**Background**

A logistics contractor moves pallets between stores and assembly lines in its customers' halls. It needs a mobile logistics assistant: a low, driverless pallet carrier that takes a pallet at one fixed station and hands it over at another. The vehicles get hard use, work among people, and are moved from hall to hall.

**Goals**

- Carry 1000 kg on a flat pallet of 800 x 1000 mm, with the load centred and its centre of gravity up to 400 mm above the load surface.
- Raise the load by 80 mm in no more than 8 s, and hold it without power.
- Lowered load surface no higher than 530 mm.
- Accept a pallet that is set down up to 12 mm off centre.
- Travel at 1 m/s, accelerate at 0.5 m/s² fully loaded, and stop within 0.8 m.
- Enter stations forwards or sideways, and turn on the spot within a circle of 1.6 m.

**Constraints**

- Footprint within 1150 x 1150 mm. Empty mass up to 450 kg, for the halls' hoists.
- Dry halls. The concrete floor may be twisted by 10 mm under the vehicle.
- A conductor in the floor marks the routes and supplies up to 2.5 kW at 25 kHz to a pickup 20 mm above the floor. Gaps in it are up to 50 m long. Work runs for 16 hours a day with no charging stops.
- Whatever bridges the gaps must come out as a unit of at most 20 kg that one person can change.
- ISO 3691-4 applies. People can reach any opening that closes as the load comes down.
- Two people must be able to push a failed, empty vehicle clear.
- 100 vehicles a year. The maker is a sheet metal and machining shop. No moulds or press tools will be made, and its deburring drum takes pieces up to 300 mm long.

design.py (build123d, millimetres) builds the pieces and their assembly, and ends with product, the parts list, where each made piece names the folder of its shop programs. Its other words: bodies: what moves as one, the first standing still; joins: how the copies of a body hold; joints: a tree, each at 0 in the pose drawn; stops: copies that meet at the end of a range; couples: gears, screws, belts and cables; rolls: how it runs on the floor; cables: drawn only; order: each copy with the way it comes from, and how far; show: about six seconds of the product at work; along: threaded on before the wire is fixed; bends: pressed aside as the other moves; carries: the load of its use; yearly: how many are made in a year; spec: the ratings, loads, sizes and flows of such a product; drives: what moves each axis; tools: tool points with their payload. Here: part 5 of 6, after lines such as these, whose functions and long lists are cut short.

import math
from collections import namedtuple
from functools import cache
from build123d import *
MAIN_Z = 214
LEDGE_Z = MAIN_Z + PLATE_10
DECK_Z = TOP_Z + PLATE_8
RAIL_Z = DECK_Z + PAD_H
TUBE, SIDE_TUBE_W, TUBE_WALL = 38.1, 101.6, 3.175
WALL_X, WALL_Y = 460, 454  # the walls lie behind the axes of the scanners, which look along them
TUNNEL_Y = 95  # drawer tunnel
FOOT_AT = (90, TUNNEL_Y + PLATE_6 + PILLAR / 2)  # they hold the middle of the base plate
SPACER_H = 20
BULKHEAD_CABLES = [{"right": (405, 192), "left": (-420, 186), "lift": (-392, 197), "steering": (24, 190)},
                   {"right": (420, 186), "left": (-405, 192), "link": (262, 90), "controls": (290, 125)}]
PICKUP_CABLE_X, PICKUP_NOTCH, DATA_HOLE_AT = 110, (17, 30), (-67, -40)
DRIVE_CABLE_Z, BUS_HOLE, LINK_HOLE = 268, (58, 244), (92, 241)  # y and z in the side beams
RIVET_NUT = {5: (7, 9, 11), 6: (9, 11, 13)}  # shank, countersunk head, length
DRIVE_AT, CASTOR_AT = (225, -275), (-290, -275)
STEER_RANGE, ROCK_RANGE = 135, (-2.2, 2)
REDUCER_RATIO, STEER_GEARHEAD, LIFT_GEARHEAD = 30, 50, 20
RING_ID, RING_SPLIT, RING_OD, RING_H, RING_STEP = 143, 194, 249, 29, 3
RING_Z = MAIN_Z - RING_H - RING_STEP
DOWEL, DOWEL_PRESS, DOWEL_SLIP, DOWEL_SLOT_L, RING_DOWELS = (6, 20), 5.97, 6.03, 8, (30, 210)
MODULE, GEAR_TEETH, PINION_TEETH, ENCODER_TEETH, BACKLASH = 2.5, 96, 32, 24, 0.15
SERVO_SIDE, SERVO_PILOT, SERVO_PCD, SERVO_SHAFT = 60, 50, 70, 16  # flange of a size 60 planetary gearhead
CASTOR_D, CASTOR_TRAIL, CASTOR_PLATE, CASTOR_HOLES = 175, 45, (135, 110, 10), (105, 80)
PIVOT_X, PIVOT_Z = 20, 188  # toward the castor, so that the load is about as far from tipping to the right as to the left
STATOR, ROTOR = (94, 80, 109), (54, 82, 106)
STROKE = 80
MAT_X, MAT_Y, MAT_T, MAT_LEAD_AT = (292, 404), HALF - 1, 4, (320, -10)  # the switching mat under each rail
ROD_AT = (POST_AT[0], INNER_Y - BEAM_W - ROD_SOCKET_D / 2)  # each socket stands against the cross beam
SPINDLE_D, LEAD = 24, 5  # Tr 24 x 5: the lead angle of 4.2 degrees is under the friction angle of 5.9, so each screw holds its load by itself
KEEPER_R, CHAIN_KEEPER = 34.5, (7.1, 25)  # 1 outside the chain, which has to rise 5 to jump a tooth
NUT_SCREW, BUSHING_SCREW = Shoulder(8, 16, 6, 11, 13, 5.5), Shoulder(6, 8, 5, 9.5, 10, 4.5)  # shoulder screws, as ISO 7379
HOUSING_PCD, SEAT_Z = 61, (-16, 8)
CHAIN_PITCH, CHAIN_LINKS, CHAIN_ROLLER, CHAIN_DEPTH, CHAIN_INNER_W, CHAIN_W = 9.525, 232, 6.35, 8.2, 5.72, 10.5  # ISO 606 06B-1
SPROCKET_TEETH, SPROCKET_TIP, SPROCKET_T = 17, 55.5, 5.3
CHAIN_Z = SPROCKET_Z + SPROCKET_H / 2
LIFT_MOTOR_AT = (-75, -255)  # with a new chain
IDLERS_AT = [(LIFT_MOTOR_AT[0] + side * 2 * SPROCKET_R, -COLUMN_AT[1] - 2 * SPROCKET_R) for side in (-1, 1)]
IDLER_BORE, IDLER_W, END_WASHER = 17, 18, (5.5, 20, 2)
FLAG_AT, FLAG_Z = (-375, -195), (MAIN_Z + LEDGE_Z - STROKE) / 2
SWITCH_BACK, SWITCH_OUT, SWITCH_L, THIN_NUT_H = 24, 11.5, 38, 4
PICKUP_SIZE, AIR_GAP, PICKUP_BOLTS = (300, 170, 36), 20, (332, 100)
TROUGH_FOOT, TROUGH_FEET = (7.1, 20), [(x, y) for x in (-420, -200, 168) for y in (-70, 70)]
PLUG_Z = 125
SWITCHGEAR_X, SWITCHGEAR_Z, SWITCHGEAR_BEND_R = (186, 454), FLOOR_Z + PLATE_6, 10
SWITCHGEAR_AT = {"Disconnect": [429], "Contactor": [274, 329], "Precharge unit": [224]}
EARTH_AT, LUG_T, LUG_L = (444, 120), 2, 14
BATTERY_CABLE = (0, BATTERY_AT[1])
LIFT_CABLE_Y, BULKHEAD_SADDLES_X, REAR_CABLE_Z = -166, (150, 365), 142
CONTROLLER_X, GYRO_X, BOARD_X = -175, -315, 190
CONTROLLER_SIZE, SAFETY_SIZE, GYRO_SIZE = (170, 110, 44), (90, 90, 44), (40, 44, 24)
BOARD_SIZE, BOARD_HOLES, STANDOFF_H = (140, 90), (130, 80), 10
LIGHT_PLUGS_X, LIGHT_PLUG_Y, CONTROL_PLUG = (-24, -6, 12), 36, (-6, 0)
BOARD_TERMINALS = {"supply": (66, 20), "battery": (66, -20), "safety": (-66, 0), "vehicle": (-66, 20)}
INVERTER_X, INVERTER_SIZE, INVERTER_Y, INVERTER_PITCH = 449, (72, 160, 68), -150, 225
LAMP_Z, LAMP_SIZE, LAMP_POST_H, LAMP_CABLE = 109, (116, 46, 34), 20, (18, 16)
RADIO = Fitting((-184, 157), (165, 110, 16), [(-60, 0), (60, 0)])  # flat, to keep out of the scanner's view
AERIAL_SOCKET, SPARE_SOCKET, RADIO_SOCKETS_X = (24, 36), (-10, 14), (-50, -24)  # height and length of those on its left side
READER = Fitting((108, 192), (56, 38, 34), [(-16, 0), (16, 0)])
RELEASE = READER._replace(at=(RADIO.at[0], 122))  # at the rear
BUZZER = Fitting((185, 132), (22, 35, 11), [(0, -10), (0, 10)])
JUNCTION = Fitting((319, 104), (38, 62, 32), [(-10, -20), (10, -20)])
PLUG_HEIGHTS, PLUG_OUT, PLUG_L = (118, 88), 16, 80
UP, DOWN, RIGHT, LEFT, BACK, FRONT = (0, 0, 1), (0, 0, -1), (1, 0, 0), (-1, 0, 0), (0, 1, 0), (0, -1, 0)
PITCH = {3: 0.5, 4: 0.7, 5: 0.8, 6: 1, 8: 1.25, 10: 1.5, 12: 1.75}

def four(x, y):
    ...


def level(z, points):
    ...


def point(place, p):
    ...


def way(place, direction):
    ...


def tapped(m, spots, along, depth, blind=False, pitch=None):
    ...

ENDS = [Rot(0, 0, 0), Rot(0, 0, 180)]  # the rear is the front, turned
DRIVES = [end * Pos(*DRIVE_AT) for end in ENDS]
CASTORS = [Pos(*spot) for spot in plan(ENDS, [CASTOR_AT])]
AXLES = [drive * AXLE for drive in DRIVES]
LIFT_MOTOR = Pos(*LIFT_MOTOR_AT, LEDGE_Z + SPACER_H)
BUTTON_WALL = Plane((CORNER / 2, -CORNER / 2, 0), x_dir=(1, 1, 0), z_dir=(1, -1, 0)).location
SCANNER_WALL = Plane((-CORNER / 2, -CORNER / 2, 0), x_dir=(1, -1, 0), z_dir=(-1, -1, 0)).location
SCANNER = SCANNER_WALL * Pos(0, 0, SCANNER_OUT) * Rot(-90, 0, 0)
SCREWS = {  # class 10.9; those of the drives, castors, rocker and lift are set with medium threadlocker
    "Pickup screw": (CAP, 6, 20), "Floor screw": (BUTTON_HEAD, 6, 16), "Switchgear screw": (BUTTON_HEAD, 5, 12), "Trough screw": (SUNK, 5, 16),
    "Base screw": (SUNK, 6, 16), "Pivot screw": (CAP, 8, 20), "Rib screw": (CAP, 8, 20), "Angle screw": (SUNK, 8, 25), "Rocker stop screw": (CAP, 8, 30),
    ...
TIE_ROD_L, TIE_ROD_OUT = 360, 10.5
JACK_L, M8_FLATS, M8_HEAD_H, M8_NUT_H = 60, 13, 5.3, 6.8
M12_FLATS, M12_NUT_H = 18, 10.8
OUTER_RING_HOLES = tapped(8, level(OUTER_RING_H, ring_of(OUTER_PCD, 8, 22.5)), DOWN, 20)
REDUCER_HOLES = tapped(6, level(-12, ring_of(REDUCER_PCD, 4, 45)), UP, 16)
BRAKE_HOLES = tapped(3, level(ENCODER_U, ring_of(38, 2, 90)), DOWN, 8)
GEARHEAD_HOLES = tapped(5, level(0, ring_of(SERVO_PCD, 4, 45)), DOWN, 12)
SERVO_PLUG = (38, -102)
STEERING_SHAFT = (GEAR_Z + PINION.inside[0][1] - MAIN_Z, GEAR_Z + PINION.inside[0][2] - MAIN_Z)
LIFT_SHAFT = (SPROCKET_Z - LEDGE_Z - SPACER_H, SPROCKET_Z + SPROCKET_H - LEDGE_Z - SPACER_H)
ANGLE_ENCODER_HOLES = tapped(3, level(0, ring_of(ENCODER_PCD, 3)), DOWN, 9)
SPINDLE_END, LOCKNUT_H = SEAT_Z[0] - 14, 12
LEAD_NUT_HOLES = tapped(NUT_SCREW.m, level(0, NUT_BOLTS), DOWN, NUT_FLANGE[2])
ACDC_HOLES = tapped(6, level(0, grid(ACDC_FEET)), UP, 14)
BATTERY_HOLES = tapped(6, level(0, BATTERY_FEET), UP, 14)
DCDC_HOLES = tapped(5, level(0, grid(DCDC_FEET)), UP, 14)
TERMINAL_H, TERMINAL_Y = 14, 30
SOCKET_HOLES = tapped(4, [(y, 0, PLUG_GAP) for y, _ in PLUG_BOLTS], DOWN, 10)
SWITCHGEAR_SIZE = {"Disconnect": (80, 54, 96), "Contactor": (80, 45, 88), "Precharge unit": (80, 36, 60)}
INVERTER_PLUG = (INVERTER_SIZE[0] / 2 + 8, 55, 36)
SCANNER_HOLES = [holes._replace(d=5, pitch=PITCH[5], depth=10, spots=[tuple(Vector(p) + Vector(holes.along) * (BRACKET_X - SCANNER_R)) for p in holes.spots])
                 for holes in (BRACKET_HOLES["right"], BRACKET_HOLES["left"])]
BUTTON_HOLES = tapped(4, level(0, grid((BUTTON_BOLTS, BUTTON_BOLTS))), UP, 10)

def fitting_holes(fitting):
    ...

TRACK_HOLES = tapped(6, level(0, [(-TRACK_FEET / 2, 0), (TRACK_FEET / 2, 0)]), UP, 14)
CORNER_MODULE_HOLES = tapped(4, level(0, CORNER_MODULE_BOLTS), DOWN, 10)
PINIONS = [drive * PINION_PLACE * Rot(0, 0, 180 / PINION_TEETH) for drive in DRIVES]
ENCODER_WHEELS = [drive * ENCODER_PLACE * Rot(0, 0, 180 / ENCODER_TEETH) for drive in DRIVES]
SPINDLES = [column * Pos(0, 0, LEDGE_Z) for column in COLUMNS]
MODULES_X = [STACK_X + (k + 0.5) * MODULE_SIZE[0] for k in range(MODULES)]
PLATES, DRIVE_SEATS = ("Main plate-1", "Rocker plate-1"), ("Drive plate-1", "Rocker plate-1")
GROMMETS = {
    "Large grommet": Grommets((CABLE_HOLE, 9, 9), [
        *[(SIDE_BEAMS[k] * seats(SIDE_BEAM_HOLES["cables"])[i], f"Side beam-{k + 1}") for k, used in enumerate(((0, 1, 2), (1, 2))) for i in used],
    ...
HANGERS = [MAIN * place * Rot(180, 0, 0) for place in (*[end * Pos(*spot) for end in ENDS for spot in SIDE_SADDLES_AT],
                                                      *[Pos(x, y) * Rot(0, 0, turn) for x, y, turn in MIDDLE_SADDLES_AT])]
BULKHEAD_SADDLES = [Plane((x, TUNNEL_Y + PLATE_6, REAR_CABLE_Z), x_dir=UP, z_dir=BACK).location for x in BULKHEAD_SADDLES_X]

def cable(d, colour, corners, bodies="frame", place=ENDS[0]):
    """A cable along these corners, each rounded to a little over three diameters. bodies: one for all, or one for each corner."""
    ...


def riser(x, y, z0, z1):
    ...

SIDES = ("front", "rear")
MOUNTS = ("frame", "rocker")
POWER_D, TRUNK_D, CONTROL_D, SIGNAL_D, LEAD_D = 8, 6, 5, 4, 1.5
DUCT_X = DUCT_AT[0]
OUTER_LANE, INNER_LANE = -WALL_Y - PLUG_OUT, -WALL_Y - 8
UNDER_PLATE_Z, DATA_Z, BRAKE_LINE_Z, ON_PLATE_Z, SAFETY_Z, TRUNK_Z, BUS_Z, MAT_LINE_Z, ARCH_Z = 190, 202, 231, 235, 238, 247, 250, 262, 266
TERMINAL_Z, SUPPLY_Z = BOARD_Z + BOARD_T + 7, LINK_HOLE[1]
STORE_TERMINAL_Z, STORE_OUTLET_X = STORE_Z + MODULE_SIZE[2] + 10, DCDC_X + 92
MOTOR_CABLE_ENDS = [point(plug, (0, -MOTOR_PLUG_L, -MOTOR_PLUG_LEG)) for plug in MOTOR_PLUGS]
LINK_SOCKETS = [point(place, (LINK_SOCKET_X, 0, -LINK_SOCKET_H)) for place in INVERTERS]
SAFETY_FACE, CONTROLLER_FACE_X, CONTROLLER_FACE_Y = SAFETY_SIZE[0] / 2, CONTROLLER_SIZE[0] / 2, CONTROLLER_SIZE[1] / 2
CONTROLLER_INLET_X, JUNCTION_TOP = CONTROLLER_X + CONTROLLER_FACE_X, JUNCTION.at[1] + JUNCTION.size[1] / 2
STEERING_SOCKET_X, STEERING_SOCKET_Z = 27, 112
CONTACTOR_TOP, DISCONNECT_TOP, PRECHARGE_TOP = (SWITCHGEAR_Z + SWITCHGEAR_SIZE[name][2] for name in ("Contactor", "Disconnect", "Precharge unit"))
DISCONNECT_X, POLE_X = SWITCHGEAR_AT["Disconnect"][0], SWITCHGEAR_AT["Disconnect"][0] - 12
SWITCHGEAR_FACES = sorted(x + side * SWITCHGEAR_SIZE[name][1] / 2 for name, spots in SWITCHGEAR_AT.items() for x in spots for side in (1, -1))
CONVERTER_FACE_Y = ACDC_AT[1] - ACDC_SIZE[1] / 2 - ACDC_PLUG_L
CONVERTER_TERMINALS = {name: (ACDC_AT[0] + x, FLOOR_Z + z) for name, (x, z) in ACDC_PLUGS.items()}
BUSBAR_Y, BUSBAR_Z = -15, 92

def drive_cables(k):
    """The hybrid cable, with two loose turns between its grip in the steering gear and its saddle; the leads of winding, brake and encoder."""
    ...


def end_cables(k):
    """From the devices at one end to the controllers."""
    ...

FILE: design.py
def jumper(y0, y1, place):
    """DC link, 24 V and bus from one inverter to the next."""
    x, z = INVERTER_X + INVERTER_PLUG[0], LEDGE_Z + INVERTER_PLUG[2]
    y0, y1 = y0 + INVERTER_PLUG[1], y1 - INVERTER_PLUG[1]
    return cable(POWER_D, "black", [(x, y0, z), (x + 4, y0, z + 30), (x + 4, y1, z + 30), (x, y1, z)], place=place)


def motor_cables():
    """Hybrid cables of the two steering motors and of the lift motor."""
    x, y = STEERING_SOCKET_X, DRIVE_AT[1]
    front, rear, lift = (MOTOR_CABLE_ENDS[k] for k in (1, 2, 4))
    lift_x, lift_z = BULKHEAD_CABLES[0]["lift"]
    front = [front, (*front[:2], 178), (230, -62, UNDER_PLATE_Z), (x, -66, UNDER_PLATE_Z), *riser(x, y, UNDER_PLATE_Z, STEERING_SOCKET_Z)]
    rear = [rear, (*rear[:2], REAR_CABLE_Z), (405, 118, REAR_CABLE_Z), (-x, 118, REAR_CABLE_Z), *riser(-x, -y, REAR_CABLE_Z, STEERING_SOCKET_Z)]
    lift = [lift, (*lift[:2], lift_z), (lift_x, -60, lift_z), (lift_x, LIFT_CABLE_Y, lift_z), (-104, LIFT_CABLE_Y, lift_z),
            *riser(LIFT_MOTOR_AT[0], LIFT_MOTOR_AT[1] + SERVO_PLUG[0], lift_z, LEDGE_Z + SPACER_H + SERVO_PLUG[1])]
    return [cable(POWER_D, "orange", front), cable(POWER_D, "orange", rear, ["frame"] * 4 + ["rocker"] * 2), cable(POWER_D, "orange", lift)]

def link_cables():
    """Pickup, converter, store and switchgear to the inverters."""
    (pickup_x, pickup_z), (link_x, link_z) = CONVERTER_TERMINALS["pickup"], CONVERTER_TERMINALS["link"]
    pickup = [(pickup_x, PICKUP_SIZE[1] / 2, pickup_z), (pickup_x, CONVERTER_FACE_Y, pickup_z)]
    converter = [(link_x, CONVERTER_FACE_Y, link_z), (link_x, 120, link_z), (262, 120, link_z), (262, 68, link_z), (DISCONNECT_X, 68, link_z),
                 (DISCONNECT_X, SWITCHGEAR_SIZE["Disconnect"][0] / 2, link_z)]
    socket = [(SWITCHGEAR_X[0], 0, PLUG_Z), *riser(225, 0, PLUG_Z, 178), *riser(POLE_X, 0, 178, DISCONNECT_TOP)]
    busbars = [[(x, BUSBAR_Y, BUSBAR_Z) for x in ends] for ends in zip(SWITCHGEAR_FACES[1::2], SWITCHGEAR_FACES[2::2])]
    first, second = SWITCHGEAR_AT["Contactor"]
    feeder = [*riser(first, 16, CONTACTOR_TOP, 172), (385, 16, 172), (*LINK_SOCKETS[1][:2], 172), LINK_SOCKETS[1]]
    precharge = [(x, y, 80) for x, lanes in ((second, (-40, -60)), (SWITCHGEAR_AT["Precharge unit"][0], (-60, -40))) for y in lanes]
    earth = [*riser(EARTH_AT[0], TUNNEL_Y - 2, EARTH_AT[1] + LUG_L, 160), *riser(EARTH_AT[0], 30, 160, DISCONNECT_TOP)]
    half = [(413, *LINK_HOLE), (384, *LINK_HOLE), (DUCT_X, 102, SUPPLY_Z), (290, 102, SUPPLY_Z), (250, 102, 229)]
    across = half + [(-x, y, z) for x, y, z in half[::-1]]
    gaps = list(zip([STORE_OUTLET_X] + [x + 12 for x in MODULES_X], [x - 12 for x in MODULES_X]))
    drawer = [(STORE_OUTLET_X, 0, STORE_TERMINAL_Z), *riser(154, 0, STORE_TERMINAL_Z, PLUG_Z + 17)]
    return [cable(9, "black", pickup), *[cable(POWER_D, "black", run) for run in (converter, socket, *busbars, feeder, across)],
            *[jumper(INVERTER_Y + k * INVERTER_PITCH, INVERTER_Y + (k + 1) * INVERTER_PITCH, ENDS[0]) for k in (0, 1)],
            jumper(INVERTER_Y, -INVERTER_Y, ENDS[1]),
            *[cable(TRUNK_D, "red", [(x, side * TERMINAL_Y, STORE_TERMINAL_Z) for x in gap]) for side in (1, -1) for gap in gaps],
            cable(TRUNK_D, "black", drawer), cable(SIGNAL_D, "red", precharge), cable(SIGNAL_D, "#9ac020", earth)]


def supply_cables():
    """24 V from the converter and, through the disconnect, from the battery to the distribution board, and on to the two controllers."""
    x, z = CONVERTER_TERMINALS["controls"]
    terminal = {name: (BOARD_X + u, v, SUPPLY_Z) for name, (u, v) in BOARD_TERMINALS.items()}
    converter = [(x, CONVERTER_FACE_Y, z), (x, 126, z), (292.5, 126, 125), (292.5, 60, 125), *riser(DUCT_X, 48, 150, SUPPLY_Z), (330, 20, SUPPLY_Z),
                 terminal["supply"]]
    battery = [*riser(*BATTERY_CABLE, 149, UNDER_PLATE_Z), (20, -305, UNDER_PLATE_Z), (20, -52, UNDER_PLATE_Z), (250, -52, UNDER_PLATE_Z), (330, -16, 165),
               *riser(POLE_X, -16, 165, DISCONNECT_TOP)]
    switched = [*riser(POLE_X, -32, DISCONNECT_TOP, 170), *riser(DUCT_X, -46, 170, SUPPLY_Z), (330, -20, SUPPLY_Z), terminal["battery"]]
    safety = [terminal["safety"], (SAFETY_FACE, 0, SUPPLY_Z)]
    vehicle = [terminal["vehicle"], (75, 20, 245), (75, 54, 260), (-56, 54, 260), (-72, 38, 255), (CONTROLLER_INLET_X, 38, 255)]
    return [cable(CONTROL_D, "red", run) for run in (converter, battery, switched, safety, vehicle)]


def control_cables():
    """Contactor coils, precharge relay, buses, light outputs, gyro and limit switches."""
    first, second = SWITCHGEAR_AT["Contactor"]
    coils = [*riser(second + 12, 34, CONTACTOR_TOP, 156), (DUCT_X + 10, 38, 160), *riser(DUCT_X + 10, 58, 185, 232), (32, 62, 232), (32, SAFETY_FACE, 232)]
    coil_link = [*riser(first, -28, CONTACTOR_TOP, 153), *riser(second, -28, 153, CONTACTOR_TOP)]
    relay = [*riser(first - 12, -16, CONTACTOR_TOP, 153), *riser(SWITCHGEAR_AT["Precharge unit"][0], -16, 153, PRECHARGE_TOP)]
    drive_bus = [(0, SAFETY_FACE, BUS_HOLE[1]), (0, 64, BUS_HOLE[1]), (330, 64, BUS_HOLE[1]), (380, *BUS_HOLE), (413, *BUS_HOLE)]
    safety_bus = [(-SAFETY_FACE, -25, BUS_Z), (CONTROLLER_INLET_X, -25, BUS_Z)]
    outputs = [*riser(BOARD_X + CONTROL_PLUG[0], 0, TERMINAL_Z, ARCH_Z + 6), (-50, 0, ARCH_Z + 6), (-72, 0, 258), (CONTROLLER_INLET_X, 0, 258)]
    gyro = [(GYRO_X + GYRO_SIZE[0] / 2, 12, 240), (CONTROLLER_X - CONTROLLER_FACE_X, 12, 240)]
    tail, lane = FLAG_AT[1] - SWITCH_BACK + SWITCH_OUT - SWITCH_L, -272
    lower, upper = [[(FLAG_AT[0], y, z) for y in (tail, lane)] for z in (FLAG_Z, FLAG_Z + STROKE)]
    lower += [(-423.5, lane, FLAG_Z + 4), (-423.5, -60, FLAG_Z + 4), *riser(-DUCT_X, -60, FLAG_Z + 4, 236), (-320, -45, 236),
              (CONTROLLER_X - CONTROLLER_FACE_X, -45, 236)]
    upper += [(-275, lane, TRUNK_Z), (-275, -90, TRUNK_Z), (-235, -90, TRUNK_Z), (-235, -CONTROLLER_FACE_Y, TRUNK_Z)]
    return [*[cable(SIGNAL_D, "yellow", run) for run in (coils, coil_link, relay)], cable(CONTROL_D, "green", drive_bus), cable(CONTROL_D, "green", safety_bus),
            cable(SIGNAL_D, "grey", outputs), *[cable(SIGNAL_D, "black", run) for run in (gyro, lower, upper)]]


def safety_cables():
    """From the safety controller to the two switching mats, and its brake supply to the inverters of each side."""
    (x, y), (hole_y, hole_z) = MAT_LEAD_AT, LINK_HOLE
    right = [*riser(x, y, DECK_Z, MAT_LINE_Z), (SAFETY_FACE, y, MAT_LINE_Z)]
    left = [*riser(-x, -y, DECK_Z, MAT_LINE_Z), *level(MAT_LINE_Z, [(-280, -64), (-22, -64), (-22, -SAFETY_FACE)])]
    brake = [*level(BRAKE_LINE_Z, [(32, -SAFETY_FACE), (32, -hole_y), (300, -hole_y)]), *level(hole_z, [(350, -hole_y), (413, -hole_y)])]
    brakes = [[(side * u, v, z) for u, v, z in brake] for side in (1, -1)]
    return [cable(SIGNAL_D, "yellow", run) for run in (right, left, *brakes)]


def data_cables():
    """Bus of the supply converter, and bus and interlock loop of the energy drawer, to the vehicle controller."""
    (x, z), (hole_x, hole_y) = CONVERTER_TERMINALS["data"], DATA_HOLE_AT
    converter = [(x, CONVERTER_FACE_Y, z), (x, 118, z), (287, 118, 125), *riser(287, 60, 125, DATA_Z)]
    drawer = [(SWITCHGEAR_X[0], 8, PLUG_Z), *riser(212, 8, PLUG_Z, DATA_Z)]
    return [cable(SIGNAL_D, "green", [*run, (-20, y, DATA_Z), *riser(hole_x, y, DATA_Z, 240), (CONTROLLER_INLET_X, y, 240)])
            for run, y in ((converter, hole_y + 2.2), (drawer, hole_y - 2.2))]


def panel_cables():
    """On the front panel: bus and supply of the radio, tag reader and buzzer. On the rear panel: the reset button and the brake release."""
    plug_x, socket_z = JUNCTION.at[0] - JUNCTION.size[0] / 2 - PLUG_L, 92
    bus = [(plug_x, OUTER_LANE, PLUG_HEIGHTS[0]), (200, OUTER_LANE, PLUG_HEIGHTS[0]), (135, INNER_LANE, 78), (100, INNER_LANE, 72), (-150, INNER_LANE, 72),
           (-170, INNER_LANE, 66), *riser(RADIO.at[0] + RADIO_SOCKETS_X[1], INNER_LANE, 66, socket_z)]
    supply = [(plug_x, OUTER_LANE, PLUG_HEIGHTS[1]), (200, OUTER_LANE - 2, PLUG_HEIGHTS[1]), (145, INNER_LANE, 66), (100, INNER_LANE, 58),
              (-136, INNER_LANE, 58), (-165, INNER_LANE, 54), *riser(RADIO.at[0] + RADIO_SOCKETS_X[0], INNER_LANE, 54, socket_z)]
    reader = [(163, OUTER_LANE, 182), (240, OUTER_LANE, 178), (275, OUTER_LANE, 188), *riser(318, OUTER_LANE, 180, JUNCTION_TOP)]
    buzzer = [*riser(BUZZER.at[0], INNER_LANE, BUZZER.at[1] + BUZZER.size[1] / 2, 164), *riser(308, INNER_LANE, 160, JUNCTION_TOP)]
    x, z, lane_x, lane_y, lane_z = -RELEASE.at[0], RELEASE.at[1], 422.5, 84, 182.5
    release = [(x, WALL_Y, z), (x, 430, z), (340, 430, z), *riser(lane_x, 345, z, lane_z), (lane_x, lane_y, lane_z),
               *riser(DUCT_X, lane_y, lane_z, BRAKE_LINE_Z), *level(BRAKE_LINE_Z, [(-32, lane_y), (-32, SAFETY_FACE)])]
    return [cable(POWER_D, "#2aa5b8", bus), cable(POWER_D, "#e055b0", supply), cable(CONTROL_D, "#4a90b0", reader), cable(3, "black", buzzer),
            cable(CONTROL_D, "yellow", reader, place=ENDS[1]), cable(SIGNAL_D, "yellow", release)]


# Rails
#   DC link, 360 V, 7 A from the pickup: supply converter > disconnect and 20 A fuses > two contactors in series > five inverters. The precharge unit
#   bridges the contactors until the link is up, and discharges the link when they drop.
#   Store, 360 V, 14 A: four fused capacitor modules <> input contactor and store converter > drawer plug and socket > disconnect. An interlock loop runs
#   through the disconnect and the short pins of the drawer plug: when it opens, the converter drops its contactor, so the plug is dead before it
#   parts, and bleeds the modules down through its resistor.
#   Controls, 27.6 V (24 V class), 6 A, and 10 A while the battery charges, fused at 15 A: supply converter > distribution board. This output is fed
#   from the 360 V side, so also from the store; it charges the battery at constant current and then holds it at 3.45 V a cell. The battery is fused at
#   10 A and cut by the disconnect's second pole. Branches: safety controller 5 A, vehicle controller 3 A, the lights of each end 2 A.
#   Inverter electronics, 24 V, 0.8 A: the safety controller's supply terminals > a pair of cores in the safe bus cable (green) > inverter 2 > the others,
#   with the bus. It is not switched, so the inverters still read their encoders and work their brakes when the link is discharged.
#   Brakes, 24 V, 1.4 A: two-channel output of the safety controller > inverters 1 and 5 (yellow) > inverter 4 by its jumper. Each inverter switches its
#   brake by a safe output of its own, in series with this one.
#   The protective cores of the 360 V cables meet at the disconnect, which is bonded to the frame at the earth screw.
# Loads
#   Traction motors with brake and encoder, 2.4 A, 6 A peak: inverters 1 and 4; one orange hybrid cable each.
#   Steering motors with encoder, 0.6 A, 2 A peak: inverters 2 and 3, orange hybrid cables.
#   Lift motor with brake and encoder, 1.1 A, 3.5 A peak: inverter 5, orange hybrid cable. Each inverter feeds its motor's encoder with 5 V.
#   Scanners (grey), stop buttons, switching mats, brake release (yellow) and angle encoders (black), two channels each: safety controller.
#   Inverters 1, 4 and 5 read their motors' safe encoders, and send safe speed and direction to the safety controller over the safe bus (green).
#   Limit switches and gyro (black), supply converter and energy drawer (green): vehicle controller.
#   Track sensors, corner modules, radio, tag reader, buzzer, reset button: junction boxes, green trunks to the vehicle controller.
#   Four lights and two lamps (black): outputs of the distribution board, switched by the vehicle controller (grey).
# Safety functions
#   The safety controller picks the scanners' fields by the speed, direction and steering angle of both wheels, and sets each inverter's speed limit and
#   direction to suit the field: 1 m/s with the long one ahead, 0.3 m/s with the short one for docking.
#   A broken field, a stop button, overspeed or a wrong direction starts a watched stop at 0.95 m/s2; then torque, brake supply and contactors drop.
#   The lift runs only at standstill, with the all-round field clear. A pressed mat stops it, and leaves it only the way up.
#   The brake release springs back. It opens the travel brakes from the battery, for pushing, only if turned at standstill with the contactors dropped
#   and no stop button pressed, and only while it is held and the wheels stay under 0.3 m/s. A key that is found turned bars the start.
cables = [*drive_cables(0), *drive_cables(1), *motor_cables(), *end_cables(0), *end_cables(1),
          *link_cables(), *supply_cables(), *control_cables(), *safety_cables(), *data_cables(), *panel_cables()]


# ================================================================ product
def of(k, *items):
    """The copies in the k-th set of each piece; an item is a name, or a name and how many a set has."""
    sets = [(item, 1) if isinstance(item, str) else item for item in items]
    return [f"{name}-{k * count + i}" for name, count in sets for i in range(1, count + 1)]


def one(name, k=0):
    return f"{name}-{k + 1}"


def female(*groups):
    return [{"male": False, "d": holes.d, "pitch": holes.pitch, "from": list(p), "to": list(Vector(p) + Vector(holes.along) * holes.depth)} for holes in groups
            for p in holes.spots]


def male(d, z0, z1, pitch=None):
    return [{"male": True, "d": d, "pitch": pitch or PITCH[d], "from": [0, 0, z0], "to": [0, 0, z1]}]


def bought(name, finish, grams, material="steel", threads=()):
    return {"bought": name, "finish": finish, "material": material, "grams": grams, **({"threads": threads} if threads else {})}


GREY, BLACK, GLOSS, YELLOW = "#c4c6cf paint", "#1e1c38 paint", "#24222e paint", "#f0cf10 plastic"
S235, S355, C45, AL, AL_SHEET = "mild steel S235", "structural steel S355", "steel C45", "aluminium 6061-T6", "aluminium 5052-H32"
MADE = {
    (S355, GREY): ["Main plate", "Front bulkhead", "Rear bulkhead", "Drive lug", "Rod socket", "Tension lug", "Rocker plate", "Lift rail"],
    (S235, GREY): ["Pillar", "Foot", "Side beam", "Cross beam", "Side tube", "End tube", "Cross tube", "Corner guide"],
    (S235, BLACK): ["End panel", "Side cover", "Fascia", "Channel cover", "Scanner bracket"],
    (S235, "zinc steel"): ["Keeper plate", "Bearing retainer", "Stop arm", "Housing cover", "Motor plate", "Stop disc", "Switch bracket", "Spring bracket",
                           "Switchgear plate", "Screw guard"],
    (S355, "blackened steel"): ["Drive plate", "Pivot lug", "Rocker rib", "Carrier plate", "Cheek", "Wheel hub", "Outer spacer", "Inner spacer"],
    (C45, "blackened steel"): ["Stub axle", "Drive flange", "Screw housing", "Idler stud"],
    (C45, "steel"): ["Rocker pin", "Rotor shaft"],
    ("free-cutting steel 11SMnPb30", "zinc steel"): ["Spacer", "Spindle sleeve", "Limit flag"],
    ("alloy steel 42CrMo4", "blackened steel"): ["Steering gear"], ("case-hardening steel 16MnCr5", "steel"): ["Pinion"],
    ("hardened shaft steel", "steel"): ["Guide rod"],
    ("phosphor bronze", "bronze"): ["Rocker bush"], ("free-cutting steel 11SMnPb30", "blackened steel"): ["Encoder wheel"],
    (AL, "aluminium"): ["Top plate", "Motor housing", "End shield", "Motor cover", "Drawer base", "Middle wall", "End wall", "Lamp housing"],
    ("aluminium 6063-T6", "aluminium"): ["Cable channel"], ("aluminium 6063-T6", GREY): ["Post", "Column"],
    (AL_SHEET, GLOSS): ["Deck", "Table top"], (AL_SHEET, "aluminium"): ["Base plate", "Trough"],
    ("PA12", "#f0c050 plastic"): ["Light housing"], ("acrylic", "#b8502c plastic"): ["Light lens"], ("acrylic", "#e4f4ff plastic"): ["Lamp lens"],
    ("PA12", "white plastic"): ["Chain guide"], ("FR4", "green plastic"): ["Light board", "Lamp board", "Distribution board"]}
RING, REDUCER = "four-point slewing ring 143 x 249 x 34, sealed, with two dowel holes", f"planetary reducer size 80, {REDUCER_RATIO}:1, 110 N m, sealed"
WHEEL_BEARING, SPINDLE_BEARING = "ball bearing 61818-2RS 90 x 115 x 13, clearance C3", "angular contact bearing pair 7203 DB 17 x 40 x 24, sealed"
BRAKE, ENCODER = "spring-applied brake 24 V 12 W, sprung for 1.6 N m", "safe motor encoder kit 5 V"
TRACTION_MOTOR = "frameless servo motor 94 x 29, 360 V 750 W, 2.4 N m"
GEARHEAD_OUTPUT = f"{SERVO_SHAFT} shaft in taper roller bearings for 2800 N"
STEERING_MOTOR = f"servo gearmotor 360 V 200 W with encoder, planetary gearbox {STEER_GEARHEAD}:1, {GEARHEAD_OUTPUT}"
LIFT_GEARMOTOR = f"servo gearmotor 360 V 400 W with 1.5 N m brake and safe multiturn encoder, planetary gearbox {LIFT_GEARHEAD}:1, {GEARHEAD_OUTPUT}"
ANGLE_ENCODER = "safe two-channel absolute multiturn encoder 38 mm, 24 V, shaft with flat"
CASTOR = "heavy-duty swivel castor 175 x 50, polyurethane, 700 kg"
LEAD_SCREW = f"self-locking lead screw Tr {SPINDLE_D} x {LEAD} with greased bronze flange nut and machined end"
SPROCKET, IDLER = f"sprocket 06B-1, {SPROCKET_TEETH} teeth", f"idler sprocket 06B-1, {SPROCKET_TEETH} teeth, with sealed ball bearing, bore {IDLER_BORE}"
INVERTER = ("servo inverter 360 V 2.5 A, 7.5 A peak, with motor plug and safe motion card, PL d: safe torque off, safe stop 1, safely limited speed, "
            "safe direction and safe brake control, on a safe fieldbus, with a separate supply input for its electronics")
SCANNER_UNIT = "safety laser scanner 270 degrees, 24 V 8 W"
STOP, CORNER_UNIT = "emergency stop palm button, two normally closed contacts, 24 V", "light and radio communication module 24 V 6 W"
RADIO_UNIT, JUNCTION_UNIT = "radio LAN client 24 V 6 W", "fieldbus junction box with plugs, 24 V"
TAG_READER, DRAWER_PLUG = "RFID tag reader 24 V 2 W", "finger-safe blind-mate power and data connector 400 V 25 A with interlock pins"
pieces = {
    **{name: {"folder": name.lower().replace(" ", "_"), "material": material, "finish": finish} for (material, finish), names in MADE.items()
       for name in names},
    **{name: {"bought": f"{standard} M{d}x{length}"} for name, (standard, d, length) in SCREWS.items()},
    "Light board screw": {"bought": "TAPPING 2.9x9.5"}, "Tie rod": {"bought": f"ROD M6x{TIE_ROD_L}"}, "Tie nut": {"bought": "ISO7040 M6"},
    "Pickup nut": {"bought": "ISO7040 M6"}, **{name: {"bought": f"ISO2338 {DOWEL[0]}x{DOWEL[1]}"} for name in ("Ring dowel", "Cheek dowel")},
    "Rotor key": bought("parallel key DIN 6885 A 4 x 4 x 12", "steel", 1.4),
    "Wave washer": bought("wave washer 27 x 31.6 for a 6002 bearing, 2.5 high when free, 90 N as fitted", "blackened steel", 0.6, "spring steel"),
    **{name: bought(f"socket shoulder screw {size.d} x {size.length}, M{size.m}", "blackened steel", grams, threads=male(size.m, 0, -size.thread))
       for name, size, grams in (("Nut screw", NUT_SCREW, 14), ("Bushing screw", BUSHING_SCREW, 6))},
    "Jack screw": {"bought": f"ISO4017 M8x{JACK_L}"}, "Jack nut": {"bought": "ISO4032 M8"}, "Chain keeper": {"bought": f"STANDOFF M5x{CHAIN_KEEPER[1]}"},
    "Slot washer": bought("heavy washer DIN 6340 8.4 x 23 x 4", "blackened steel", 11),
    "Rod washer": bought("heavy washer DIN 6340 10.5 x 28 x 4", "blackened steel", 17),
    "Stud washer": bought("heavy washer DIN 6340 13 x 35 x 5", "blackened steel", 33),
    "Motor bearing inner ring": {"bought": "BEARING 6002"}, "Motor bearing outer ring": {"bought": "BEARING 6002"},
    "Gland": bought("cable gland M16, clamps 4 to 8", "nickel", 25, "brass", male(16, 0, -8, 1.5)),
    "Gland nut": bought("gland lock nut M16 x 1.5", "nickel", 4, "brass", female(tapped(16, [(0, 0, 0)], DOWN, THIN_NUT_H, pitch=1.5))),
    "Large grommet": bought("push-in cable grommet for a 20 hole", "black rubber", 3, "rubber"),
    "Wide grommet": bought("push-in membrane grommet for a 20 hole, opens to 15", "black rubber", 1.5, "rubber"),
    "Panel plug": bought("push-in blanking plug for a 12 hole", "white rubber", 0.8, "rubber"),
    "Post plug": bought("push-in blanking plug for a 12 hole in a 4 wall", "dark grey rubber", 0.9, "rubber"),
    "Cover plug": bought("push-in blanking plug for a 52 hole", "black rubber", 12, "rubber"),
    "Small grommet": bought("push-in cable grommet for a 12 hole", "black rubber", 0.6, "rubber"),
    "Blanking plug": bought("push-in blanking plug for a 20 hole", "black rubber", 4, "rubber"),
    "Top plug": bought("push-in blanking plug for a 28 hole", "black rubber", 7, "rubber"),
    "Lamp sleeve": bought("split cable sleeve for a 12 hole, 19 long", "black rubber", 2, "rubber"),
    "Lamp grommet": bought("sealing cable grommet for a 12 hole in a 6 wall", "black rubber", 1, "rubber"),
    "Drive sleeve": bought("slit slide-in cable entry grommet for a 44 x 22 cut-out in a 16 wall", "black rubber", 18, "rubber"),
    "Cord grip": bought("split strain relief grommet for a 16 hole, grips 8", "black rubber", 1.5, "rubber"),
    "Duct grommet": bought("edge grommet 32 x 58", "black rubber", 4, "rubber"),
    "Trunking": bought("self-adhesive mini trunking 16 x 16, 200 long", "light grey plastic", 17, "PVC"),
    "Wire saddle": bought("self-adhesive wire saddle 26 x 36", "white plastic", 2, "PA6"),
    "Cable saddle": bought("two-hole saddle clamp for an 8 cable", "black plastic", 1.5, "PA6-GF30"),
    "Earth lug": bought("ring terminal M5 for 4 mm2", "tin", 2, "copper"),
    "Clinch nut": {"bought": "CLINCH M6"}, "Channel nut": {"bought": "CLINCH M6"}, "Trough foot": {"bought": f"STANDOFF M5x{TROUGH_FOOT[1]}"},
    "Set screw": {"bought": "ISO4026 M3x6"},
    **{name: bought(f"countersunk rivet nut M{m}", "zinc steel", grams, threads=female(tapped(m, [(0, 0, -TUBE_WALL)], DOWN, RIVET_NUT[m][2] - TUBE_WALL)))
       for name, m, grams in (("Top nut", 5, 1.7), ("Guide nut", 6, 3.6))},
    "Weld nut": bought("hexagon weld nut DIN 929 M12", GREY, 14, threads=female(tapped(12, [(0, 0, 10)], DOWN, 11.2))),
    "Switch nut": bought("sensor lock nut M12 x 1", "nickel", 4, "brass", female(tapped(12, [(0, 0, 0)], DOWN, THIN_NUT_H, pitch=1))),
    "Lift pad": bought("self-adhesive buffer pad 16 x 5", "black rubber", 1, "rubber"),
    "End washer": bought("shaft end washer 5.5 x 20 x 2", "zinc steel", 5),
    **{name: bought(f"hexagon standoff M3 x {height}, male and female", "brass", height / 5, "brass",
                    male(3, 0, -6) + female(tapped(3, [(0, 0, height)], DOWN, 7)))
       for name, height in (("Standoff", STANDOFF_H), ("Lamp post", LAMP_POST_H))},
    "Rocker spring": bought("hollow polyurethane buffer spring 40 x 32, 590 N/mm", "#a03820 rubber", 42, "rubber"),
    "Steering stop": bought("stop bush 16 x 10, polyurethane on a steel sleeve", "#5a3420 plastic", 5, "polyurethane"),
    "Eye bolt": bought("eye bolt DIN 580 M12", "zinc steel", 180, threads=male(12, 0, -20.5)),
    "Eye nut": bought("hexagon nut ISO 4032 M12", "zinc steel", 17, threads=female(tapped(12, [(0, 0, M12_NUT_H)], DOWN, M12_NUT_H))),
    "Tube cap": bought("ribbed end cap for 38.1 square tube", "black plastic", 14, "HDPE"),
    "Slewing outer ring": bought(RING, "steel", 4200, threads=female(OUTER_RING_HOLES)), "Slewing inner ring": bought(RING, "steel", 2900),
    "Reducer case": bought(REDUCER, "dark grey paint", 1700, threads=female(REDUCER_HOLES)), "Reducer output": bought(REDUCER, "steel", 650),
    "Reducer input": bought(REDUCER, "steel", 100), "Reducer seal": bought(REDUCER, "black rubber", 12, "rubber NBR"),
    "Wheel bearing inner ring": bought(WHEEL_BEARING, "steel", 120), "Wheel bearing outer ring": bought(WHEEL_BEARING, "steel", 160),
    "Tyre": bought("band tyre 200 x 70 x 160, polyurethane on a steel band", "#5a3420 plastic", 1900, "polyurethane"),
    "Stator": bought(TRACTION_MOTOR, "copper", 780),
    "Rotor": bought(TRACTION_MOTOR, "steel", 330),
    "Brake": bought(BRAKE, "blackened steel", 480, threads=female(BRAKE_HOLES)), "Brake disc": bought(BRAKE, "steel", 50),
    "Motor encoder": bought(ENCODER, "black plastic", 20, "PBT-GF30"), "Encoder disc": bought(ENCODER, "steel", 15),
    "Motor gland": bought("elbow cable gland M12 with enlarged head, clamps 6 to 8", "nickel", 25, "brass", male(12, 0, -8, 1.5)),
    "Steering motor": bought(STEERING_MOTOR, "dark grey paint", 1750, threads=female(GEARHEAD_HOLES)),
    "Steering motor shaft": bought(STEERING_MOTOR, "steel", 250, threads=female(tapped(5, [(0, 0, STEERING_SHAFT[1])], DOWN, 13))),
    "Lift motor": bought(LIFT_GEARMOTOR, "dark grey paint", 2500, threads=female(GEARHEAD_HOLES)),
    "Lift motor shaft": bought(LIFT_GEARMOTOR, "steel", 250, threads=female(tapped(5, [(0, 0, LIFT_SHAFT[1])], DOWN, 13))),
    "Angle encoder": bought(ANGLE_ENCODER, "aluminium", 110, "aluminium", female(ANGLE_ENCODER_HOLES)),
    "Angle encoder shaft": bought(ANGLE_ENCODER, "steel", 25),
    "Castor plate": bought(CASTOR, "zinc steel", 1600), "Castor fork": bought(CASTOR, "zinc steel", 1600),
    "Castor wheel": bought(CASTOR, "#5a3420 plastic", 3400, "polyurethane"),
    "Spindle bearing inner ring": bought(SPINDLE_BEARING, "steel", 50), "Spindle bearing outer ring": bought(SPINDLE_BEARING, "steel", 80),
    "Lead screw": bought(LEAD_SCREW, "steel", 600, threads=male(17, SEAT_Z[0], SPINDLE_END, 1)),
    "Lead nut": bought(LEAD_SCREW, "bronze", 650, "bronze", female(LEAD_NUT_HOLES)),
    "Spindle locknut": bought("precision locknut M17 x 1", "blackened steel", 35, threads=female(tapped(17, [(0, 0, 0)], DOWN, LOCKNUT_H, pitch=1))),
    "Spindle sprocket": bought(SPROCKET + ", bore 17 with keyway", "steel", 270),
    "Motor sprocket": bought(SPROCKET + f", bore {SERVO_SHAFT} with keyway", "steel", 230),
    "Chain": bought(f"roller chain 06B-1, {CHAIN_LINKS} links with a connecting link, breaks at 9 kN", "blackened steel", 900),
    "Idler sleeve": bought(IDLER, "steel", 50), "Idler sprocket": bought(IDLER, "steel", 130),
    "Ball bushing": bought("self-aligning round-flange linear ball bushing 25.4 x 39.7 x 57.2, sealed, flange holes 6.6", "steel", 340),
    "Switching mat": bought("pressure-sensitive safety mat 4 thick, cut to size, self-adhesive, two channels, 24 V", "light grey rubber", 480, "rubber"),
    "Limit switch": bought("inductive proximity switch M12, 4 mm range, 24 V", "nickel", 20, "brass", male(12, SWITCH_L - SWITCH_OUT, -SWITCH_OUT, 1)),
    "Pickup": bought("inductive pickup 25 kHz 2.5 kW, potted, 20 mm air gap", "black plastic", 6500, "resin"),
    "Supply converter": bought("AC/DC converter 2.5 kW 360 V, with a 27.6 V 10 A supply and charging output", "aluminium", 5200, "aluminium", female(ACDC_HOLES)),
    "Control battery": bought("lithium iron phosphate battery 25.6 V 6 Ah with fuse, protection and thermistor", "dark grey plastic", 1600, "ABS",
                              female(BATTERY_HOLES)),
    "Store converter": bought("DC/DC converter 5 kW, 120 V to 360 V, with input fuse, interlocked contactor and discharge resistor", "aluminium", 5200,
                              "aluminium", female(DCDC_HOLES)),
    "Capacitor module": bought("double-layer capacitor module 120 V 4 F with balancing, fuse and touch-proof terminals", "#2c4a80 plastic", 2200, "PC"),
    "Drawer plug": bought(DRAWER_PLUG + ", plug", "grey plastic", 90, "PA6"),
    "Drawer socket": bought(DRAWER_PLUG + ", floating socket", "grey plastic", 80, "PA6", female(SOCKET_HOLES)),
    "Disconnect": bought("lockable service disconnect with fuses 450 V DC 20 A, a 24 V pole and an interlock contact", "light grey plastic", 450, "PA6"),
    "Contactor": bought("safety contactor 450 V DC 25 A, coil 24 V", "dark grey plastic", 480, "PA6"),
    "Precharge unit": bought("precharge and discharge unit 450 V 100 W", "aluminium", 350, "aluminium"),
    "Vehicle controller": bought("vehicle controller 24 V 15 W", "dark grey paint", 1100, "aluminium"),
    "Safety controller": bought("safety controller 24 V 6 W, PL d, with safe fieldbus master, speed and direction monitor and safe 2 A outputs", YELLOW, 350, "PC"),
    "Gyro": bought("yaw rate gyro 24 V 1 W", "black plastic", 70, "PA6"),
    "Inverter": bought(INVERTER, "#d0cec4 paint", 1250, "aluminium"), "Inverter display": bought(INVERTER, "#70143c plastic", 2, "PC"),
    "Inverter terminals": bought(INVERTER, "#f0b070 plastic", 10, "PA6"), "Motor plug": bought(INVERTER, "black plastic", 30, "PA6"),
    "Scanner": bought(SCANNER_UNIT, YELLOW, 900, "aluminium", female(*SCANNER_HOLES)), "Scanner foot": bought(SCANNER_UNIT, "black plastic", 80, "aluminium"),
    "Scanner hood": bought(SCANNER_UNIT, "#202038 plastic", 220, "PC"),
    "Stop button base": bought(STOP, "#383450 plastic", 240, "PC", female(BUTTON_HOLES)), "Stop button": bought(STOP, "#e81838 plastic", 80, "PC"),
    "Corner module": bought(CORNER_UNIT, "#d8d4dc plastic", 260, "PC", female(CORNER_MODULE_HOLES)),
    "Data light window": bought(CORNER_UNIT, "#b03858 plastic", 3, "PC"),
    "Modem": bought(CORNER_UNIT, "#8cc4a8 plastic", 50, "PC"), "Side data light": bought(CORNER_UNIT, "black plastic", 30, "PC"),
    "Track sensor": bought("inductive track sensor 24 V 2 W", "#b8bce0 plastic", 420, "PC", female(TRACK_HOLES)),
    "Junction box": bought(JUNCTION_UNIT, "#28245c plastic", 110, "PA6", female(fitting_holes(JUNCTION))),
    "Bus plug": bought(JUNCTION_UNIT, "#dcd4dc paint", 70, "brass"),
    "Aerial": bought(RADIO_UNIT, "black plastic", 10, "ABS"), "Radio": bought(RADIO_UNIT, "#c4bcc8 paint", 850, "aluminium", female(fitting_holes(RADIO))),
    "Tag reader": bought(TAG_READER, "#d4d0ec plastic", 110, "PC", female(fitting_holes(READER))),
    "Tag reader face": bought(TAG_READER, "#70209c plastic", 3, "PC"),
    "Reset button": bought("illuminated reset push button in a box, 24 V", "#2850b0 plastic", 90, "PC", female(fitting_holes(READER))),
    "Brake release": bought("brake release key switch in a box, spring return, two channels, 24 V", "#383450 plastic", 110, "PC", female(fitting_holes(RELEASE))),
    "Buzzer": bought("warning buzzer 24 V 0.5 W", "#b080a0 plastic", 15, "ABS", female(fitting_holes(BUZZER))),
    "Pallet": {**bought("flat pallet 800 x 1000", "pine", 14000, "pine"), "prop": True},
    "Carton": {**bought("pallet carton 800 x 1000 x 420", "#b48460 paint", 3000, "card"), "prop": True}}

RIDING = [("Slewing outer ring", 1), ("Ring screw", 8), "Steering motor", ("Gearhead screw", 4), "Angle encoder", ("Angle encoder screw", 3), "Stop arm",
          ("Spacer", 2), ("Spacer screw", 2), "Cable saddle", ("Saddle screw", 2), "Trunking", "Castor plate", ("Castor screw", 4), ("Weld nut", 4)]
SPRING_GUIDES = of(6, ("Spacer", 2))
bodies = {
    "frame": ["Main plate-1"],
    "rocker": of(0, "Rocker plate", ("Rocker rib", 2), ("Rib screw", 12), ("Rocker bush", 2), ("Rocker spring", 2), ("Rocker stop screw", 2))
    + SPRING_GUIDES + of(1, *RIDING) + ["Large grommet-7"],
    "lift": of(0, ("Lift rail", 2), ("Lead nut", 4), ("Nut screw", 8), ("Ball bushing", 4), ("Bushing screw", 16), "Limit flag", "Flag screw", ("Post", 4),
               ("Post plug", 8), ("Column", 4), ("Side tube", 2), ("End tube", 2), ("Cross tube", 2), ("Tube cap", 4), ("Top nut", 8), ("Guide nut", 8),
               ("Tie screw", 8), "Table top", ("Table screw", 8), ("Corner guide", 4), ("Guide screw", 8), "Pallet", "Carton"),
    "lift sprocket": of(0, "Lift motor shaft", "Motor sprocket") + of(2, "End washer", "Shaft screw")}
joins, couples, drives = [], [], []
joints = [{"name": "rocker", "type": "hinge", "on": "frame", "moves": "rocker", "at": [PIVOT_X, -DRIVE_AT[1], PIVOT_Z], "axis": BACK,
           "range": list(ROCK_RANGE), "holds_by": "load"},  # the floor sets it through its two wheels; the springs cushion the ends of its swing
          {"name": "lift", "type": "slide", "on": "frame", "moves": "lift", "at": [0, 0, RAIL_Z], "axis": UP, "range": [0, STROKE]}]


def hinge(name, on, at, axis, moves=None, **more):
    joints.append({"name": name, "type": "hinge", "on": on, "moves": moves or name, "at": list(at), "axis": axis, **more})

for k, (side, mount) in enumerate(zip(SIDES, MOUNTS)):
    carrier, wheel, rotor, steering = (f"{side} {part}" for part in ("carrier", "wheel", "rotor", "steering"))
    bodies[carrier] = of(k, "Slewing inner ring", "Carrier plate", ("Ring dowel", 2), "Cheek", ("Cheek dowel", 2), ("Cheek screw", 4), "Stub axle",
                         ("Axle screw", 6), "Reducer case", "Reducer seal", "Wave washer",
                         ("Wheel bearing inner ring", 2), "Inner spacer", "Bearing retainer",
                         ("Reducer screw", 4), "Motor housing", "Stator", ("Motor bearing outer ring", 2), "End shield", "Brake", ("Brake screw", 3),
                         "Motor encoder", ("Encoder screw", 2), "Motor cover",
                         ("Motor screw", 6), "Motor gland", "Steering gear", ("Gear screw", 8), ("Steering stop", 2), ("Stop screw", 2), "Cord grip")
    bodies[wheel] = of(k, "Wheel hub", "Tyre", ("Wheel bearing outer ring", 2), "Outer spacer", "Drive flange", ("Flange screw", 6), "Reducer output")
    bodies[rotor] = of(k, "Rotor shaft", "Rotor", ("Rotor key", 2), ("Motor bearing inner ring", 2), "Brake disc", "Encoder disc", "Reducer input")
    bodies[f"{side} pinion"] = of(k, "Steering motor shaft", "Pinion", "End washer", "Shaft screw")
    bodies[f"{side} encoder"] = of(k, "Angle encoder shaft", "Encoder wheel", "Set screw")
    bodies[f"{side} castor"], bodies[f"{side} castor wheel"] = of(k, "Castor fork"), of(k, "Castor wheel")
    hinge(steering, mount, point(DRIVES[k], (0, 0, RING_Z + RING_H / 2)), UP, carrier, range=[-STEER_RANGE, STEER_RANGE])
    hinge(wheel, carrier, AXLES[k].position, RIGHT)
    hinge(rotor, carrier, point(AXLES[k], (0, 0, ROTOR[1])), RIGHT)
    hinge(f"{side} pinion", mount, point(PINIONS[k], (0, 0, MAIN_Z)), UP)
    hinge(f"{side} encoder", mount, point(ENCODER_WHEELS[k], (0, 0, MAIN_Z)), UP)
    hinge(f"{side} castor", mount, point(CASTORS[k], (0, 0, MAIN_Z - 20)), UP)
    hinge(f"{side} castor wheel", f"{side} castor", point(CASTORS[k], (0, CASTOR_TRAIL, CASTOR_D / 2)), RIGHT)
    # Rotor and pinion drive their joints; each couple is written from the joint back to its motor
    couples += [{"follows": rotor, "drive": wheel, "ratio": REDUCER_RATIO, "between": of(k, "Reducer input", "Reducer output"), "unit": True},
                {"follows": f"{side} pinion", "drive": steering, "ratio": -GEAR_TEETH / PINION_TEETH, "between": of(k, "Pinion", "Steering gear")},
                {"follows": f"{side} encoder", "drive": steering, "ratio": -GEAR_TEETH / ENCODER_TEETH, "between": of(k, "Encoder wheel", "Steering gear")}]
    drives += [{"joint": wheel, "by": of(k, "Stator", "Rotor"), "rated": 66, "peak": 160, "speed": 573, "brake": True},  # 2.4 N m x 30 x 0.92; 1 m/s
               {"joint": steering, "by": of(k, "Steering motor", "Steering motor shaft"), "rated": 85, "peak": 180, "speed": 90,
                "brake": False}]  # 0.64 N m x 150 x 0.89
    joins += [[*of(k, "Tyre", "Wheel hub"), "glue"], [*of(k, "Stator", "Motor housing"), "glue"], [*of(k, "Rotor", "Rotor shaft"), "glue"],
              [*of(k, "Encoder disc", "Rotor shaft"), "glue"], [*of(k, "Rocker bush", "Rocker rib"), "press"],
              *[[dowel, one(holder, k), "press"] for name, holder in (("Ring dowel", "Slewing inner ring"), ("Cheek dowel", "Cheek")) for dowel in of(k, (name, 2))],
              [one("Rocker spring", k), SPRING_GUIDES[k], "press"],
              *[[ring, one("Rotor shaft", k), "press"] for ring in of(k, ("Motor bearing inner ring", 2))],
              *[[ring, one("Wheel hub", k), "press"] for ring in of(k, ("Wheel bearing outer ring", 2))],
              [*of(k, "Channel nut", "End panel"), "press"], [one("Trunking", k), PLATES[k], "glue"], [*of(k, "Switching mat", "Top plate"), "glue"],
              *[[nut, PLATES[k], "weld"] for nut in of(k, ("Weld nut", 4))],
              *[[nut, one("Side tube", k), "crimp"] for nut in of(k, ("Top nut", 3), ("Guide nut", 2))],
              *[[nut, one("End tube", k), "crimp"] for nut in of(6 + k, "Top nut") + of(2 + k, ("Guide nut", 2))],
              *[[cap, one("End tube", k), "press"] for cap in of(k, ("Tube cap", 2))]]
for k, spindle in enumerate(SPINDLES):
    name = f"screw {k + 1}"
    bodies[name] = of(k, "Lead screw", "Spindle sprocket", "Spindle sleeve", "Spindle bearing inner ring", "Spindle locknut")
    hinge(name, "frame", spindle.position, UP)
    # The motor turns all four screws by the one chain, and they drive the lift; written from the lift back to the motor
    couples.append({"follows": name, "drive": "lift", "ratio": -360 / LEAD, "between": of(k, "Lead screw", "Lead nut"), "unit": True})
    joins += [[*of(k, "Light lens", "Light housing"), "glue"], *[[pad, one("Top plate", k // 2), "glue"] for pad in of(k, ("Lift pad", 3))],
              [*of(k, "Chain keeper", "Screw guard"), "press"]]
hinge("lift sprocket", "frame", LIFT_MOTOR.position, UP)
couples.append({"follows": "lift sprocket", "drive": "screw 1", "between": ["Motor sprocket-1", "Spindle sprocket-1"], "belt": "Chain-1"})
for k, spot in enumerate(IDLERS_AT):
    bodies[f"idler {k + 1}"] = of(k, "Idler sprocket")
    hinge(f"idler {k + 1}", "frame", (*spot, CHAIN_Z), UP)
    couples.append({"follows": f"idler {k + 1}", "drive": "screw 1", "between": [one("Idler sprocket", k), "Spindle sprocket-1"], "belt": "Chain-1",
                    "crossed": True})
drives.append({"joint": "lift", "by": ["Lift motor-1", "Lift motor shaft-1"], "rated": 12000, "peak": 22000, "speed": 12.5,
               "brake": True})  # 1.27 N m x 20 x 0.92 on 5 mm leads at 41%; the inverter limits the peak. The screws hold the load without chain or brake

# MAG fillet welds
joins += [[copy, "Main plate-1", "weld"]
          for copy in of(0, "Front bulkhead", "Rear bulkhead", ("Pillar", 12), ("Side beam", 2), ("Cross beam", 2), ("Drive lug", 3), ("Rod socket", 4), "Tension lug")]
joins += [[one("Rod socket", k), one("Cross beam", y > 0), "weld"] for k, (_, y) in enumerate(four(*ROD_AT))]
joins += [[one("Foot", k), "Front bulkhead-1" if y < 0 else "Rear bulkhead-1", "weld"] for k, (_, y) in enumerate(four(*FOOT_AT))]
joins += [[tube, side_tube, "weld"] for tube in of(0, ("End tube", 2), ("Cross tube", 2)) for side_tube in of(0, ("Side tube", 2))]
# Grommets, clinch nuts, cable holders and the load
joins += [[one(name, k), holder, "press"] for name, kind in GROMMETS.items() for k, (_, holder) in enumerate(kind.fitted)]
joins += [[grommet, "Main plate-1", "press"] for grommet in of(0, ("Duct grommet", 4))]
joins += [[nut, "Trough-1", "press"] for nut in of(0, ("Clinch nut", 2), ("Trough foot", 6))]
joins += [[one("Wire saddle", k), holder, "glue"] for k, holder in enumerate(["Main plate-1"] * len(HANGERS) + ["Rear bulkhead-1"] * len(BULKHEAD_SADDLES))]
joins += [["Pallet-1", "Table top-1", "rests"], ["Carton-1", "Pallet-1", "rests"]]


def put(copies, source=None, travel=0):
    return {"put": [copies] if isinstance(copies, str) else copies, **({"from": [round(v, 4) for v in source], "travel": travel} if source else {})}


def group(name, *steps):
    return {"group": name, "steps": list(steps)}


def grommet_steps(*holders):
    return [put(one(name, k), way(place, UP), 70 if holder in PLATES + DRIVE_SEATS else kind.size[2] + 10)
            for name, kind in GROMMETS.items() for k, (place, holder) in enumerate(kind.fitted) if holder in holders]


def drive_steps(k):
    """One steered drive: built on the bench, then raised into the frame."""
    out, across = way(ENDS[k], RIGHT), way(ENDS[k], LEFT)
    motor_bearing = [of(2 * k + i, "Motor bearing inner ring", "Motor bearing outer ring") for i in (0, 1)]
    wheel_bearing = [of(2 * k + i, "Wheel bearing inner ring", "Wheel bearing outer ring") for i in (0, 1)]
    return [
        group(f"shaft {k}", put(of(k, "Rotor shaft")), put(of(k, "Rotor"), across, 70)),
        group(f"motor {k}", put(of(k, "Motor housing")), put(motor_bearing[0], out, 60), put(of(k, "Stator"), out, 50), put(f"@shaft {k}", out, 90),
              put(motor_bearing[1], out, 50), put(of(k, "Wave washer"), out, 40), put(of(k, "End shield"), out, 50), put(of(k, ("Rotor key", 2)), DOWN, 70),
              put(of(k, "Brake", "Brake disc"), out, 40),
              put(of(k, ("Brake screw", 3)), out, 45), put(of(k, "Motor encoder", "Encoder disc"), out, 20), put(of(k, ("Encoder screw", 2)), out, 20),
              put(of(k, "Motor gland"), UP, 20), put(of(k, "Motor cover"), out, 40)),
        group(f"wheel {k}", put(of(k, "Wheel hub")), put(of(k, "Tyre"), across, 80), put(wheel_bearing[1], across, 80), put(of(k, "Outer spacer"), across, 60),
              put(of(k, "Inner spacer"), across, 60), put(wheel_bearing[0], across, 40)),
        group(f"ring {k}", put(of(k, "Slewing outer ring", "Slewing inner ring")), put(of(k, ("Ring dowel", 2)), DOWN, 20)),
        group(f"drive {k}", put(of(k, "Cheek")), put(of(k, ("Cheek dowel", 2)), UP, 20), put(of(k, "Stub axle"), out, 90), put(of(k, ("Axle screw", 6)), out, 30),
              put(of(k, "Reducer case", "Reducer output", "Reducer input", "Reducer seal"), out, 140), put(f"@wheel {k}", across, 110),
              put(of(k, "Bearing retainer"), across, 50), put(of(k, ("Reducer screw", 4)), across, 70), put(of(k, "Drive flange"), across, 50),
              put(of(k, ("Flange screw", 6)), across, 45), put(f"@motor {k}", out, 30), put(of(k, ("Motor screw", 6)), out, 120),
              put(of(k, "Carrier plate"), UP, 40), put(of(k, ("Cheek screw", 4)), UP, 50)),
        put(f"@ring {k}", DOWN, 200), put(of(k, ("Ring screw", 8)), UP, 90),
        put(of(k, "Steering motor", "Steering motor shaft"), DOWN, 230), put(of(k, ("Gearhead screw", 4)), UP, 80),
        put(of(k, "Angle encoder", "Angle encoder shaft"), DOWN, 230), put(of(k, ("Angle encoder screw", 3)), UP, 80),
        group(f"gear {k}", put(of(k, "Steering gear")), *grommet_steps(*of(k, "Steering gear"))),
        put(f"@drive {k}", DOWN, 190), put(f"@gear {k}", UP, 90), put(of(k, ("Gear screw", 8)), UP, 120),
        put(of(k, ("Steering stop", 2)), UP, 60), put(of(k, ("Stop screw", 2)), UP, 60),
        put(of(k, "Pinion"), UP, 70), put(of(k, "End washer"), UP, 50), put(of(k, "Shaft screw"), UP, 50),
        group(f"encoder wheel {k}", put(of(k, "Encoder wheel")), put(of(k, "Set screw"), way(ENCODER_WHEELS[k], RIGHT), 35)),
        put(f"@encoder wheel {k}", UP, 70),
        put(of(k, ("Spacer", 2)), UP, 70), put(of(k, "Stop arm"), UP, 50), put(of(k, ("Spacer screw", 2)), UP, 80),
        put(of(k, "Cable saddle"), UP, 50), put(of(k, ("Saddle screw", 2)), UP, 50), put(of(k, "Trunking"), UP, 70),
        put(of(k, "Castor plate", "Castor fork", "Castor wheel"), DOWN, 190), put(of(k, ("Castor screw", 4)), DOWN, 220)]


def end_steps(k):
    """One end panel with what it carries."""
    end = ENDS[k]
    out, inward = way(end, FRONT), way(end, BACK)
    button, scanner = way(end * BUTTON_WALL, UP), way(end * SCANNER_WALL, UP)
    panel_screws, scanner_screws = of(k, ("Panel screw", 7)), of(k, ("Scanner screw", 4))
    front = [put(of(0, "Radio", "Aerial"), out, 60), put(of(0, "Tag reader", "Tag reader face"), out, 60), put("Buzzer-1", out, 60),
             put(of(0, ("Front screw", 6)), inward, 30)]
    rear = [put(of(0, "Reset button", "Brake release"), out, 60), put(of(0, ("Reset screw", 4)), inward, 30)]
    return [
        group(f"lamp {k}", put(of(k, "Lamp housing")), *grommet_steps(*of(k, "Lamp housing")), put(of(k, "Lamp board"), out, 40),
              put(of(k, ("Lamp post", 2)), out, 40), put(of(k, "Lamp lens"), out, 10), put(of(k, ("Lens screw", 2)), out, 20)),
        group(f"panel {k}", put(of(k, "End panel")), put(of(k, "Channel nut"), inward, 10), *grommet_steps(*of(k, "End panel")), put(f"@lamp {k}", out, 20),
              put(of(k, "Junction box") + of(0, ("Bus plug", 2)) * (k == 0), out, 50), put(of(k, ("Fitting screw", 4)), inward, 30),
              put(of(k, "Stop button base", "Stop button"), button, 60), put(of(k, ("Button screw", 4)), [-v for v in button], 30),
              put(of(k, "Gland"), out, 60), put(of(k, "Gland nut"), inward, 20), *(front, rear)[k]),
        put(f"@panel {k}", out, 420), put(panel_screws[:4], out, 70), put(panel_screws[4], button, 100), put(panel_screws[5], way(end, RIGHT), 30),
        put(panel_screws[6], way(end, LEFT), 30),
        put(of(k, "Scanner bracket"), scanner, 130), put(of(k, ("Bracket screw", 2)), scanner, 130),
        put(of(k, "Scanner", "Scanner foot", "Scanner hood"), scanner, 170),
        put(scanner_screws[:2], way(end * SCANNER, RIGHT), 50), put(scanner_screws[2:], way(end * SCANNER, LEFT), 50),
        put(of(k, "Track sensor"), out, 50), put(of(3 + k, ("Floor screw", 2)), DOWN, 30),
        put(of(k, "Corner module", "Data light window", "Modem", "Side data light"), out, 70), put(of(k, ("Corner module screw", 2)), UP, 90),
        put(of(k, ("Fascia", 2)), out, 280), put(of(k, ("Fascia screw", 4)), out, 70), put(of(k, "Drive sleeve"), UP, 30),
        put(of(k, "Cable channel"), out, 60), *grommet_steps(*of(k, "Cable channel")), put(of(4 + k, ("Spacer", 2)), out, 60),
        put(of(k, "Channel cover"), out, 40),
        put(of(k, ("Channel screw", 2)), out, 70),
        *[step for i in (2 * k, 2 * k + 1) for step in (
            group(f"light {i}", put(of(i, "Light housing")), put(of(i, "Light lens"), out, 10), put(of(i, "Light board"), inward, 35),
                  put(of(i, ("Light board screw", 2)), inward, 40)),
            put(f"@light {i}", UP, 90), put(of(i, ("Light screw", 2)), UP, 100))]]


def spindle_steps(k):
    """Each screw gets its guard, sprocket and sleeve on the bench, and goes into its bearings alone. The guard is screwed up to the top plate later."""
    return [group(f"guard {k}", put(of(k, "Screw guard")), put(of(k, "Chain keeper"), UP, 30)),
            group(f"spindle {k}", put(of(k, "Lead screw", "Lead nut")), put(f"@guard {k}", DOWN, 100), put(of(k, "Spindle sprocket"), DOWN, 90),
                  put(of(k, "Spindle sleeve"), DOWN, 60)),
            put(f"@spindle {k}", UP, 100), put(of(k, "Spindle locknut"), DOWN, 220)]
